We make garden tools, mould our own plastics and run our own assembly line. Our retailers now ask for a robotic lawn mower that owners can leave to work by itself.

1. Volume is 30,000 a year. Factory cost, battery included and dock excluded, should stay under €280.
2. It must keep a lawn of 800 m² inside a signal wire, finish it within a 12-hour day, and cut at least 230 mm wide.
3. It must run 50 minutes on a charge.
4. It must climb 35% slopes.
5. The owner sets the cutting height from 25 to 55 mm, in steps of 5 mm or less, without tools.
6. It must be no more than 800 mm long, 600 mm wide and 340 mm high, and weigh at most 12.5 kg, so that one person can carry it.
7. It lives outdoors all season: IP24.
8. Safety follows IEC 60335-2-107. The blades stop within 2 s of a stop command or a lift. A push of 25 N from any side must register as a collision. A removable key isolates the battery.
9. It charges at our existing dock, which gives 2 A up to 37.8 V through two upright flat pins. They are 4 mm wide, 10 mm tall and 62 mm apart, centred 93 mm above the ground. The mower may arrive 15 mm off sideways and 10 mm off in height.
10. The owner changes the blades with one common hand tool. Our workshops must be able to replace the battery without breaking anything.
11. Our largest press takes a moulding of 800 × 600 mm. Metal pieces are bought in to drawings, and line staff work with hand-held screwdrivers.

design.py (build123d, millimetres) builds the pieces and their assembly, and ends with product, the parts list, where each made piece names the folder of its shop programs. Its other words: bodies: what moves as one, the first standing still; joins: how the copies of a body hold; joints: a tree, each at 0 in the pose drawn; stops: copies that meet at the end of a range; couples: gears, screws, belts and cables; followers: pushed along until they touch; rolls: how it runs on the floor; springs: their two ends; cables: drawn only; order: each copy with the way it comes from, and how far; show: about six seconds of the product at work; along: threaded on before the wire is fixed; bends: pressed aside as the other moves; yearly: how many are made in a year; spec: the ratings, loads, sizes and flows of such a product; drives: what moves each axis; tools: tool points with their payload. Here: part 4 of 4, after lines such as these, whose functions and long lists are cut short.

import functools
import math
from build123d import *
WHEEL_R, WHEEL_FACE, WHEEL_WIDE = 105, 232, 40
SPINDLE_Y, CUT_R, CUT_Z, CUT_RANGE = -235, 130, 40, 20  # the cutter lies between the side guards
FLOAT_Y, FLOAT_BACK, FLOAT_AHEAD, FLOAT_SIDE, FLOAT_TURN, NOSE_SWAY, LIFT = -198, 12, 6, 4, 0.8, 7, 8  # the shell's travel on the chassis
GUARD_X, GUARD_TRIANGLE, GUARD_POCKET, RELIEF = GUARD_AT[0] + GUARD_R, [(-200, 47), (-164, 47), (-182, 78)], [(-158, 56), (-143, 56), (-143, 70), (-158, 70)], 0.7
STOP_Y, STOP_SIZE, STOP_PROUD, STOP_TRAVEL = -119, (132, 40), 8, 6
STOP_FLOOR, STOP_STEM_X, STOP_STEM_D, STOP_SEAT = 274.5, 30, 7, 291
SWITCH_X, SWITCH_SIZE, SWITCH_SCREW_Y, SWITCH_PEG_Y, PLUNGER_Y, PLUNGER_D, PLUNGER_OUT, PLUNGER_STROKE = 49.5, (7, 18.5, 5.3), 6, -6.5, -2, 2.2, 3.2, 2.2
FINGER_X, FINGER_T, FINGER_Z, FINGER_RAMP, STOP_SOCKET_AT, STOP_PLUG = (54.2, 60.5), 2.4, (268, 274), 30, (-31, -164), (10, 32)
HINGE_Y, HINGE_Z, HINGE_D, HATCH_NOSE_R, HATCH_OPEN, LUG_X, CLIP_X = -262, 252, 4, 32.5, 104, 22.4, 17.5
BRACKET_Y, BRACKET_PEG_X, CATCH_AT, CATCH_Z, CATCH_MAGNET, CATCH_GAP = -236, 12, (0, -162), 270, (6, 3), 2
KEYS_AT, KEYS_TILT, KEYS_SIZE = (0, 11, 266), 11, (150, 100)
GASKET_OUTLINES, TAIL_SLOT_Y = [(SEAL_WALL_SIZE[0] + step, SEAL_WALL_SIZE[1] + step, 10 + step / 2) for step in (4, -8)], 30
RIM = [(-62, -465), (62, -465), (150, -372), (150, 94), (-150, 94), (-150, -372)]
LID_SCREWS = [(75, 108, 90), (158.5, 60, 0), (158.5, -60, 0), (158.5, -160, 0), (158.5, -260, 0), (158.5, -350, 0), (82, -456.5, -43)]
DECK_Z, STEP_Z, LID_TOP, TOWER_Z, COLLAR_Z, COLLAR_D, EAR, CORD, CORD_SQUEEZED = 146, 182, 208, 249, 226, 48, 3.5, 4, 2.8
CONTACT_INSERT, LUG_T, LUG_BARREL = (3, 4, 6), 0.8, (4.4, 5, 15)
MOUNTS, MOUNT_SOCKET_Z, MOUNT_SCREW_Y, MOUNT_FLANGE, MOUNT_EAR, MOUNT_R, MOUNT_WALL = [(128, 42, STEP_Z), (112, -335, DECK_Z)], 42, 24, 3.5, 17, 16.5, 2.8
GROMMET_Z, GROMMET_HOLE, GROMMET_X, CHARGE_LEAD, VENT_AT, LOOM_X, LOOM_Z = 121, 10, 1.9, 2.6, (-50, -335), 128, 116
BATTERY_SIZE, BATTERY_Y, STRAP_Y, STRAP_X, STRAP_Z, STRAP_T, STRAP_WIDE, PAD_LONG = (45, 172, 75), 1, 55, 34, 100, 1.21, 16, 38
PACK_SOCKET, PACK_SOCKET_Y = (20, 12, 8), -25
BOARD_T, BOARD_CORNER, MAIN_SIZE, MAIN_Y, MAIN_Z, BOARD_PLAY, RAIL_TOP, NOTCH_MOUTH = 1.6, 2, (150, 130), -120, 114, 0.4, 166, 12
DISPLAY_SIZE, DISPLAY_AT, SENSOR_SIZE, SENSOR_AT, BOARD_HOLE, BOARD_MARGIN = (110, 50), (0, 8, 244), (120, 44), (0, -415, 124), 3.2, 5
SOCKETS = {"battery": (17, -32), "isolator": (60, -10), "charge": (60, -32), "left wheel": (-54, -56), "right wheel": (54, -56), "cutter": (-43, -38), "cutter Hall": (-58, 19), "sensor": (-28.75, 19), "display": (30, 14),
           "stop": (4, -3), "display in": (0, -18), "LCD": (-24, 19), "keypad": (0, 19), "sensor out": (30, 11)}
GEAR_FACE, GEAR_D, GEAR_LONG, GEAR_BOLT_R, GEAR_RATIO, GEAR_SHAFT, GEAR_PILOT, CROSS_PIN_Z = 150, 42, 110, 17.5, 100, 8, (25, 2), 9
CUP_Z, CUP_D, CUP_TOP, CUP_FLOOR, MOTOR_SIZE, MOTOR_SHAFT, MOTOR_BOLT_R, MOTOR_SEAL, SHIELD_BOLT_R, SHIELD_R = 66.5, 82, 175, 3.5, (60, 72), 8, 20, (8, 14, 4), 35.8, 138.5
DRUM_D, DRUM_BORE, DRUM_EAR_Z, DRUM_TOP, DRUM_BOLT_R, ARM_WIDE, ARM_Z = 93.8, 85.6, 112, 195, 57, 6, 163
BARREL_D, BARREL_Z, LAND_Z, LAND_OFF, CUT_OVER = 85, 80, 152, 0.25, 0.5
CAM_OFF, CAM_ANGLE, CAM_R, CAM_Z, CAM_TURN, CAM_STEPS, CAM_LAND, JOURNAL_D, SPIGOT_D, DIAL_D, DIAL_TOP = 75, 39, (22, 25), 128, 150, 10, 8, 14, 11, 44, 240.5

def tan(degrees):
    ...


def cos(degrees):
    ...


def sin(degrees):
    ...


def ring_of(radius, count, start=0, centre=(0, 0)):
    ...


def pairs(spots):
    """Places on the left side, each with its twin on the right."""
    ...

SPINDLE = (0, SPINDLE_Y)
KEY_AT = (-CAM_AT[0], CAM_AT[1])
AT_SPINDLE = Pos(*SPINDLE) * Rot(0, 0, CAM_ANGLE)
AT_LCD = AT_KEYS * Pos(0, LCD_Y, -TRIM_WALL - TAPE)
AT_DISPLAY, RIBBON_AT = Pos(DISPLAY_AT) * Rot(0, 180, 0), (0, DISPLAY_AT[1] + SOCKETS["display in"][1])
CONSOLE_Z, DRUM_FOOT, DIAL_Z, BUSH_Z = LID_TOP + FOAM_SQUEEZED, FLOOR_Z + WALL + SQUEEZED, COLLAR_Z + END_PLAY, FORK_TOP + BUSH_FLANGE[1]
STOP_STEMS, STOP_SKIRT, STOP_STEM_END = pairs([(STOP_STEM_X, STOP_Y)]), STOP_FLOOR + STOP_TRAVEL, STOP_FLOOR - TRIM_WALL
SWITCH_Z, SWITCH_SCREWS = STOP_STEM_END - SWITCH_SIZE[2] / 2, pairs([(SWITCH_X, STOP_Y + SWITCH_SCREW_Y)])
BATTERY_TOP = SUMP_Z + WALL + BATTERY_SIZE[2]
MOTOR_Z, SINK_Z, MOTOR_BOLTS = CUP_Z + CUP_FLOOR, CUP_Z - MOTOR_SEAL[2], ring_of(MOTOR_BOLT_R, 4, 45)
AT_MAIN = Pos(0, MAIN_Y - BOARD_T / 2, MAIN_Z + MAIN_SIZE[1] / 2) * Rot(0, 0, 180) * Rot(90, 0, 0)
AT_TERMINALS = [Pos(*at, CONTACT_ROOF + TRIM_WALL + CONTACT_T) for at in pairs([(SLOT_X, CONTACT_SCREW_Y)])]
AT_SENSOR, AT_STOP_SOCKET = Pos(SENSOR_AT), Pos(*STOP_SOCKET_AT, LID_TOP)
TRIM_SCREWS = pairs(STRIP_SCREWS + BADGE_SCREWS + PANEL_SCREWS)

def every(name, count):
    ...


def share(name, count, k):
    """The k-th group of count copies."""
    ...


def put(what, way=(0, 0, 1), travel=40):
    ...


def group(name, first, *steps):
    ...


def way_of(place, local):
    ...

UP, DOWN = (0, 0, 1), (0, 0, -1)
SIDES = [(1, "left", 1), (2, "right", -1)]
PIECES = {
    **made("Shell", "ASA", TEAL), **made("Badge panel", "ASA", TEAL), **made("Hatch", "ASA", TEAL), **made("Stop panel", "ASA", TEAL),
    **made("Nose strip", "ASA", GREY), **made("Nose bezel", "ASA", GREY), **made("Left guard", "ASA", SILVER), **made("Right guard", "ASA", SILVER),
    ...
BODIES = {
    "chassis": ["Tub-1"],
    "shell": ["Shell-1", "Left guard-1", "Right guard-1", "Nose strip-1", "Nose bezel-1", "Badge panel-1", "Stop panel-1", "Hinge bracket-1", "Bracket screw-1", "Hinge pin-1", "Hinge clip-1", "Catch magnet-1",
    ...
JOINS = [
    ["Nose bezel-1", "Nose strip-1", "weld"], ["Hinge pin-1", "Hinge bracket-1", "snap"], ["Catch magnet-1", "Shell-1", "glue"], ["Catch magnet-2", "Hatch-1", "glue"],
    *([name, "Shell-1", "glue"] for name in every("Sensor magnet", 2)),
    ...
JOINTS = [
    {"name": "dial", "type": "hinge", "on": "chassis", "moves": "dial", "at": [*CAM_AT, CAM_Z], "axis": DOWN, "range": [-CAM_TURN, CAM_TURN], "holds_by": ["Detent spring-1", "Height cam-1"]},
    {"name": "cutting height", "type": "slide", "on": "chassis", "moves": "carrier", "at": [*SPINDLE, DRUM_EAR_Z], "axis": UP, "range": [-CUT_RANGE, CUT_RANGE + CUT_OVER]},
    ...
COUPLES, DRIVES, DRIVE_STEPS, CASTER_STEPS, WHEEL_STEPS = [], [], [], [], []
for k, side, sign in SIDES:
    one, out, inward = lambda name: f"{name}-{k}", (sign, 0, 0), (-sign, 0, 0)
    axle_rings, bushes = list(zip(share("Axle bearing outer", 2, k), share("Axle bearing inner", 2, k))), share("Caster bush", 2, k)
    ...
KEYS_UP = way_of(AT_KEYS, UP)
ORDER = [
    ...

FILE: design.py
    group("cutter", "Motor cup-1", put("@flange", DOWN, 10), put(["Cutter motor-1", "Cutter rotor-1"], UP, 130), put(every("Cutter motor washer", 4), DOWN, 10), put(every("Cutter motor screw", 4), DOWN, 30)),
    put("@cutter", UP, 150), *DRIVE_STEPS,
    group("contacts", "Contact housing-1", put(every("Contact insert", 2), UP, 10)), put("@contacts"), put(every("Housing screw", 2)), put(every("Contact", 2)),
    put("Grommet-1", (0, 1, 0), 10), put(every("Ring terminal", 2)), put(every("Contact screw", 2)),  # the charge leads come with their grommet, and their terminals pass its hole
    put("Sensor board-1"), put(share("Board screw", 4, 1)), put("Main board-1", UP, 60), put("Battery-1", UP, 80),
    *(step for k in (1, 2) for step in (group(f"strap {k}", f"Battery strap-{k}", put(f"Battery pad-{k}", DOWN, 50)), put(f"@strap {k}", UP, 55))), put(every("Strap screw", 4), UP, 60),
    group("console", "Console-1", put("Window-1", KEYS_UP, 15), put("Keypad-1", KEYS_UP, 15), put("LCD tape-1", DOWN, 70), put("LCD-1", DOWN, 70), put("Display board-1", DOWN), put(share("Board screw", 4, 2), DOWN, 50)),
    group("lid", "Lid-1", put("Console gasket-1", UP, 55), put("@console", UP, 55), put(every("Console screw", 4), DOWN, 140),
          put(["Isolator switch-1", "Isolator key-1"]), put("Isolator nut-1", DOWN, 90), put(["Stop socket-1", "Vent-1"], UP, 15), put("Socket nut-1", DOWN, 80),
          put(every("Shell mount", 4), UP, 15), put(every("Mount screw", 8), UP, 70), put("Lid seal-1", DOWN, 15)),
    put("@lid", UP, 115), put(every("Lid screw", 2 * len(LID_SCREWS))), put("Cam seal-1"), put("Height dial-1"), put("Dial screw-1"),
    put("Cutter hub-1", DOWN, 25), put("Hub screw-1", DOWN, 20), put("Hub set screw-1", way_of(AT_SPINDLE, (1, 0, 0)), 20), put("Blade shield-1", DOWN, 35), put(every("Shield screw", 4), DOWN),
    group("disc", "Cutter disc-1", put(every("Blade insert", 3), DOWN, 12), put(every("Blade", 3), DOWN, 10), put(every("Blade screw", 3), DOWN, 12)),
    put("@disc", DOWN, 20), put(every("Disc screw", 3), DOWN, 20), *WHEEL_STEPS,
    group("strip", "Nose strip-1", {"put": ["Nose bezel-1"], "path": [[0, 8, 0], [0, 0, -50]]}),
    group("stop bar", "Stop bar-1", put(every("Stop spring", 2), DOWN, 30)),
    group("stop", "Stop panel-1", put("@stop bar"), put(every("Stop washer", 2), DOWN, 20), put(every("Stop screw", 2), DOWN, 25),
          *(put([f"Stop switch-{k}", f"Stop plunger-{k}"], DOWN, 10) for k in (1, 2)), put(every("Switch screw", 2), DOWN, 20)),
    group("shell", "Shell-1", put(every("Stud insert", 4), DOWN, 240), put(every("Shell stud", 4), DOWN, 240), put([*every("Sensor magnet", 2), "Catch magnet-1"], DOWN, 240),
          put("@strip", UP, 80), put("Badge panel-1"), put("@stop"), put(every("Trim screw", len(TRIM_SCREWS)), DOWN, 250), put("Hinge bracket-1", UP, 80), put("Bracket screw-1", DOWN, 200),
          put(["Left guard-1", "Right guard-1"], UP, 200), put(every("Guard screw", 4), DOWN, 70)),
    put("@shell", UP, 260), put("Guide slide-1", UP, 90), put("Guide bush-1", UP, 90), put("Guide washer-1", UP, 80), put("Guide screw-1", UP, 95), put("Stop plug-1", UP, 90),
    group("hatch", "Hatch-1", put("Catch magnet-2", DOWN, 30), put("Hinge pin-1", (-1, 0, 0), 130), put("Hinge clip-1", UP, 8)), put("@hatch", UP, 50),
]


def lead(d, finish, corners, radius=None, bodies=None):
    """A cable along straight runs that are joined by bends of more than three diameters' radius; bodies names what carries each corner."""
    radius, points, bodies = radius or 3.6 * d, [Vector(corner) for corner in corners], bodies or ["chassis"] * len(corners)
    ways = [(b - a).normalized() for a, b in zip(points, points[1:])]
    through = [(bodies[0], points[0], ways[0])]
    for body, point, a, b in zip(bodies[1:], points[1:], ways, ways[1:]):
        back = radius * tan(a.get_angle(b) / 2)
        through += [(body, point - a * back, a), (body, point + b * back, b)]
    return {"d": d, "finish": finish, "through": [[body, [round(v, 2) for v in point], [round(v, 3) for v in way]] for body, point, way in [*through, (bodies[-1], points[-1], ways[-1])]]}


def on_board(place, name, up, step=0):
    x, y = SOCKETS[name]
    return tuple((place * Pos(x + step, y, BOARD_T + up)).position)


def plug(name, out, step=0):
    """The plug in a socket of the main board, and a place so far behind it."""
    return [on_board(AT_MAIN, name, far, step) for far in (6, out)]


def cutter_lead(d, socket, lane, high, coil):
    """It passes the board's edge and the drum's rim, and hangs in a loop in the motor cup, which gives the slack for the cutting height."""
    start, behind = plug(socket, 32)
    over, motor_top = DRUM_TOP + 5.5, MOTOR_Z + MOTOR_SIZE[1]
    cable = lead(d, "black rubber", [start, behind, (lane, behind[1], high), (lane, SPINDLE_Y + 30, over), (lane, SPINDLE_Y - coil, over), (0, SPINDLE_Y - coil, over)])
    for k, (body, z) in enumerate((("chassis", over - 9), ("carrier", motor_top + 37), ("carrier", motor_top + 26)), 1):
        angle = 270 - 90 * k
        cable["through"].append([body, [round(v, 2) for v in (*ring_of(coil, 1, angle, SPINDLE)[0], z)], [round(sin(angle), 3), round(-cos(angle), 3), -0.35]])
    cable["through"].append(["carrier", [coil - 18, SPINDLE_Y - 19, motor_top], DOWN])
    return cable


def charge_lead(side, finish):
    """It stays in the tub, leaves by its front wall, and ends in a ring terminal on a contact."""
    start, behind = plug("charge", 22 - 2 * side, 2 * side)
    x, y, z, lane = GROMMET_X * side, RIM[0][1] + 19, start[2], -LOOM_X + 2 * side
    tub = [(*corner, high - 2 * side) for *corner, high in ((-100, behind[1], z - 18), (lane, -135, LOOM_Z), (lane, -345, LOOM_Z), (-58, y + 2 * side, LOOM_Z + 2))]
    end = (AT_TERMINALS[side < 0] * Pos(0, -LUG_BARREL[2], LUG_BARREL[0] / 2)).position
    return lead(CHARGE_LEAD, finish, [start, behind, *tub, (x, y + 2 * side, GROMMET_Z), (x, end.Y - 15, GROMMET_Z), (end.X, end.Y - 15, end.Z), tuple(end)])


def battery_lead():
    """It arches over the front strap, well clear of its cut edges, and drops into the pack's socket."""
    y, top = BATTERY_Y + PACK_SOCKET_Y, BATTERY_TOP + PACK_SOCKET[2]
    return lead(5, "red rubber", [*plug("battery", 20), (0, -STRAP_Y - STRAP_WIDE / 2, top + 22), (0, y, top + 22), (0, y, top)])


def isolator_lead(side):
    """Its loop lets the lid be lifted far enough to pull the plug."""
    start, behind = plug("isolator", 21 - 2 * side, 2 * side)
    x, y, z = KEY_AT[0] + 3 * side, KEY_AT[1], start[2]
    return lead(3, "red rubber", [start, behind, *((*corner, z + 2 * side) for corner in ((-88, behind[1]), (-88, -270), (x, -270), (x, y))), (x, y, COLLAR_Z - 28)])


def stop_loop():
    """From the main board, with a loop for lifting the lid, to its socket; from the plug, in a bow that takes up the shell's float, through both switches and back."""
    start, behind = plug("stop", 30)
    (x, y), z, top = STOP_SOCKET_AT, start[2] + 4, LID_TOP + 4 + STOP_PLUG[1]
    inside = lead(3, "grey rubber", [start, behind, (-93, behind[1], z), (-93, -250, z), (-70, -250, z - 22), (-80, y + 10, z - 22), (x, y, z - 14), (x, y, LID_TOP - 11)])
    end, bow, lane = STOP_Y - SWITCH_SIZE[1] / 2, y - 18, SWITCH_X + 1.5
    bows = [lead(1.5, "black rubber", [(x + side, y, top), (x + side, y, top + 10), (x + side, bow, top + 16), (side * lane, bow, SWITCH_Z), (side * lane, end, SWITCH_Z)], 7, ["chassis"] * 2 + ["shell"] * 3)
            for side in (1, -1)]
    link = lead(1.5, "black rubber", [(SWITCH_X - 1.5, end, SWITCH_Z), *((side * (SWITCH_X - 1.5), CATCH_AT[1] - 12, SWITCH_Z - 2) for side in (1, -1)), (1.5 - SWITCH_X, end, SWITCH_Z)], 8, ["shell"] * 4)
    return [inside, *bows, link]


def wheel_lead(side, sign):
    start, behind = plug(f"{side} wheel", 44)
    x, top = sign * (GEAR_FACE - GEAR_LONG + 6), WHEEL_R + GEAR_D / 2 - 3
    return lead(4.5, "black rubber", [start, behind, (x + 4 * sign, -45, top + 24), (x, 0, top + 24), (x, 0, top)])


def tail(name, top):
    """A flat tail from the console round the display board's edge into its connector."""
    x, y, z = on_board(AT_DISPLAY, name, 1)
    return lead(0.3, "orange plastic", [(x, y, z), (x, y + 12, z), (x, y + 12, z + 9), (x, top[1], z + 9), (x, *top[1:])], 3)


# Rails: the battery gives 32.4 V (37.8 full) through a 10 A fuse and the isolator key. The motor rail (6.2 A, 11 A for a moment) hangs on a 60 V 50 A P-FET. 750 ohms across it precharge the rail,
#   and keep the bridges awake while it is off, with 50 mA at most; the controller reads the rail, and so finds a failed FET. Battery or dock feed 12 V 0.3 A for the gate drivers,
#   5 V 0.1 A for the motors' Hall sensors and 3.3 V 0.15 A for the logic.
# Stop: the two closed switches under the bar lie in series, on leads of 0.25 mm2 and an M8 plug, and ride with the shell. An open loop (pressed, broken, or the shell taken off) clears a latch,
#   which turns the P-FET off whatever the controller does; only a new start sets it again.
# Wheel motors: a DRV8871 bridge each, on two timer outputs (1.1 A, 2.2 A peak, 3 A fuse); motor and encoder share a 6-core lead of 0.34 mm2. They brake through the bridge, after a stop too.
# Cutter: three IR2104 half bridges, each on a timer output, with a shunt that is read both ways (4 A, 7 A peak); a 3 x 0.75 mm2 lead for the phases and a 6-core lead for the Hall sensors and the
#   thermistor, which stops it at 90 C. It brakes at 7 A in 1.2 s: its 130 J go back into the battery through the P-FET's body diode, and a suppressor clamps the rail.
# Charging: the dock's own charger gives 2 A and ends at the pack's full voltage; 2 x 0.75 mm2 from the nose contacts, through a 3 A fuse, a second P-FET and a diode. That FET is off unless
#   the controller holds it on: with the key on, and 0 to 45 C at the thermistor in the battery's 3-core lead.
# Bump and lift: two three-axis Hall sensors, on the main board and the sensor board, find the shell's two magnets through the lid; a lost field or a silent sensor counts as lifted.
#   Either magnet 2 mm off in any level direction is a bump (20 N). Over the 12 mm of float the mounts take 0.7 J and the braking wheels 0.4, of the 0.9 J that the chassis brings at 0.45 m/s.
#   Either magnet 2.5 mm up is a lift: raised by the tail, the rear one rises 4.4 mm (32 to 14 mT), by the nose the front one 9.7, by a side both 4.
#   Tilt and heading come from the main board's inertial sensor, which with the wheels' encoders also tells when the chassis itself is picked up.
# The sensor board (two boundary coils, Hall sensor) hangs on a 6-core loom; the console (LCD, keypad, beeper and their board) on a 5-core I2C lead with a loop for lifting it and the lid. Both run on 3.3 V.
CABLES = [
    battery_lead(),
    *(isolator_lead(side) for side in (1, -1)),
    *(wheel_lead(side, sign) for _, side, sign in SIDES),
    cutter_lead(5.5, "cutter", 88.5, 176, 29), cutter_lead(4, "cutter Hall", 94, 188, 35),
    charge_lead(1, "red rubber"), charge_lead(-1, "black rubber"), *stop_loop(),
    lead(4, "grey rubber", [*plug("sensor", 48), (78, -70, 142), (LOOM_X, -110, LOOM_Z + 6), (LOOM_X, -165, LOOM_Z), (LOOM_X, -335, LOOM_Z), (SOCKETS["sensor out"][0], -362, SENSOR_AT[2] + 5), on_board(AT_SENSOR, "sensor out", 3.4)]),
    lead(3.5, "grey rubber", [*plug("display", 30), (-45, 55, 175), (0, 55, 175), (*RIBBON_AT, 175), on_board(AT_DISPLAY, "display in", 6)]),
    tail("LCD", tuple((AT_LCD * Pos(0, 22, -5)).position)), tail("keypad", (0, TAIL_SLOT_Y, KEYS_AT[2] - (TAIL_SLOT_Y - KEYS_AT[1]) * tan(KEYS_TILT))),
]
product = {
    "name": "Robotic lawn mower",
    "yearly": 30000,
    "pieces": PIECES,
    "bodies": BODIES,
    "joins": JOINS,
    "joints": JOINTS,
    "couples": COUPLES,
    "drives": [*DRIVES, {"joint": "cutter", "by": ["Cutter motor-1", "Cutter rotor-1"], "rated": 0.3, "peak": 0.6, "speed": 21000}],
    "tools": [{"on": "Cutter disc-1", "at": [*SPINDLE, CUT_Z], "payload_kg": 0}],
    "followers": [{"joint": "cutting height", "between": ["Motor cup-1", "Height cam-1"], "toward": -1},
                  *({"joint": f"{side} stop switch", "between": [f"Stop plunger-{k}", "Stop bar-1"], "toward": -1} for k, side, _ in SIDES)],
    "stops": [
        *({"joint": "dial", "at": at, "between": ["Height cam-1", "Motor cup-1"]} for at in (-CAM_TURN, CAM_TURN)),
        {"joint": "cutting height", "at": CUT_RANGE + CUT_OVER, "between": ["Motor cup-1", "Lid-1"]},
        *({"joint": "float", "at": at, "between": ["Shell-1", "Guide slide-1"]} for at in (-FLOAT_AHEAD, FLOAT_BACK)),
        *({"joint": "sway.slide", "at": at, "between": ["Guide slide-1", "Guide bush-1"]} for at in (-FLOAT_SIDE, FLOAT_SIDE)),
        {"joint": "lift", "at": 0, "between": ["Guide bush-1", "Lid-1"]},
        {"joint": "lift", "at": LIFT, "between": ["Guide bush-1", "Guide washer-1"]},
        {"joint": "stop bar", "at": 0, "between": ["Stop washer-1", "Stop panel-1"]},
        {"joint": "stop bar", "at": STOP_TRAVEL, "between": ["Stop bar-1", "Stop panel-1"]},
        {"joint": "hatch", "at": 0, "between": ["Hatch-1", "Shell-1"]},
        {"joint": "hatch", "at": HATCH_OPEN, "between": ["Hatch-1", "Badge panel-1"]},
    ],
    "springs": [{"copy": f"Stop spring-{k + 1}", "from": ["shell", [*at, STOP_FLOOR]], "to": ["stop bar", [*at, STOP_SEAT]]} for k, at in enumerate(STOP_STEMS)]
    + [{"copy": f"Shell mount-{k + 1}", "from": ["chassis", [x, y, z]], "to": ["shell", [x, y, z + MOUNT_SOCKET_Z]]} for k, (x, y, z) in enumerate(pairs(MOUNTS))]
    + [{"copy": "Bellows-1", "from": ["chassis", [*SPINDLE, DRUM_FOOT]], "to": ["carrier", [*SPINDLE, CUP_Z]]}],  # it folds, with under 5 N
    "bends": [["Detent spring-1", "Height cam-1"]],
    "rolls": {"along": [0, -1, 0], "wheels": [wheel for k, side, _ in SIDES for wheel in ([f"{side} wheel", f"Tread-{k}"], [f"{side} caster", *share("Caster half", 2, k)])]},
    "cables": CABLES,
    "order": ORDER,
    "show": [
        {"move": {"hatch": HATCH_OPEN}, "seconds": 0.7},
        {"move": {"dial": -120}, "seconds": 0.8},
        {"move": {"hatch": 0}, "seconds": 0.6},
        {"move": {"roll": 900, "cutter": -7200}, "seconds": 2, "steady": True},
        {"move": {"float": FLOAT_BACK, "cutter": -7920}, "seconds": 0.2, "steady": True},
        {"move": {"float": 0, "roll": 600, "left swivel": 180, "right swivel": 180, "cutter": -11880}, "seconds": 1.1, "steady": True},
        {"move": {"stop bar": STOP_TRAVEL, "cutter": -12240}, "seconds": 0.3},
        {"move": {"stop bar": 0}, "seconds": 0.3},
    ],
    "spec": {"size": [2 * GUARD_X, 715, 301], "grams": 11100, "volts": 32.4, "watts": 115, "run_hours": 0.83, "ip": 24,
             "loads": [{"joint": "left wheel", "newton_metres": 5}, {"joint": "dial", "newton_metres": 3}, {"joint": "stop bar", "newtons": 200}]},
}
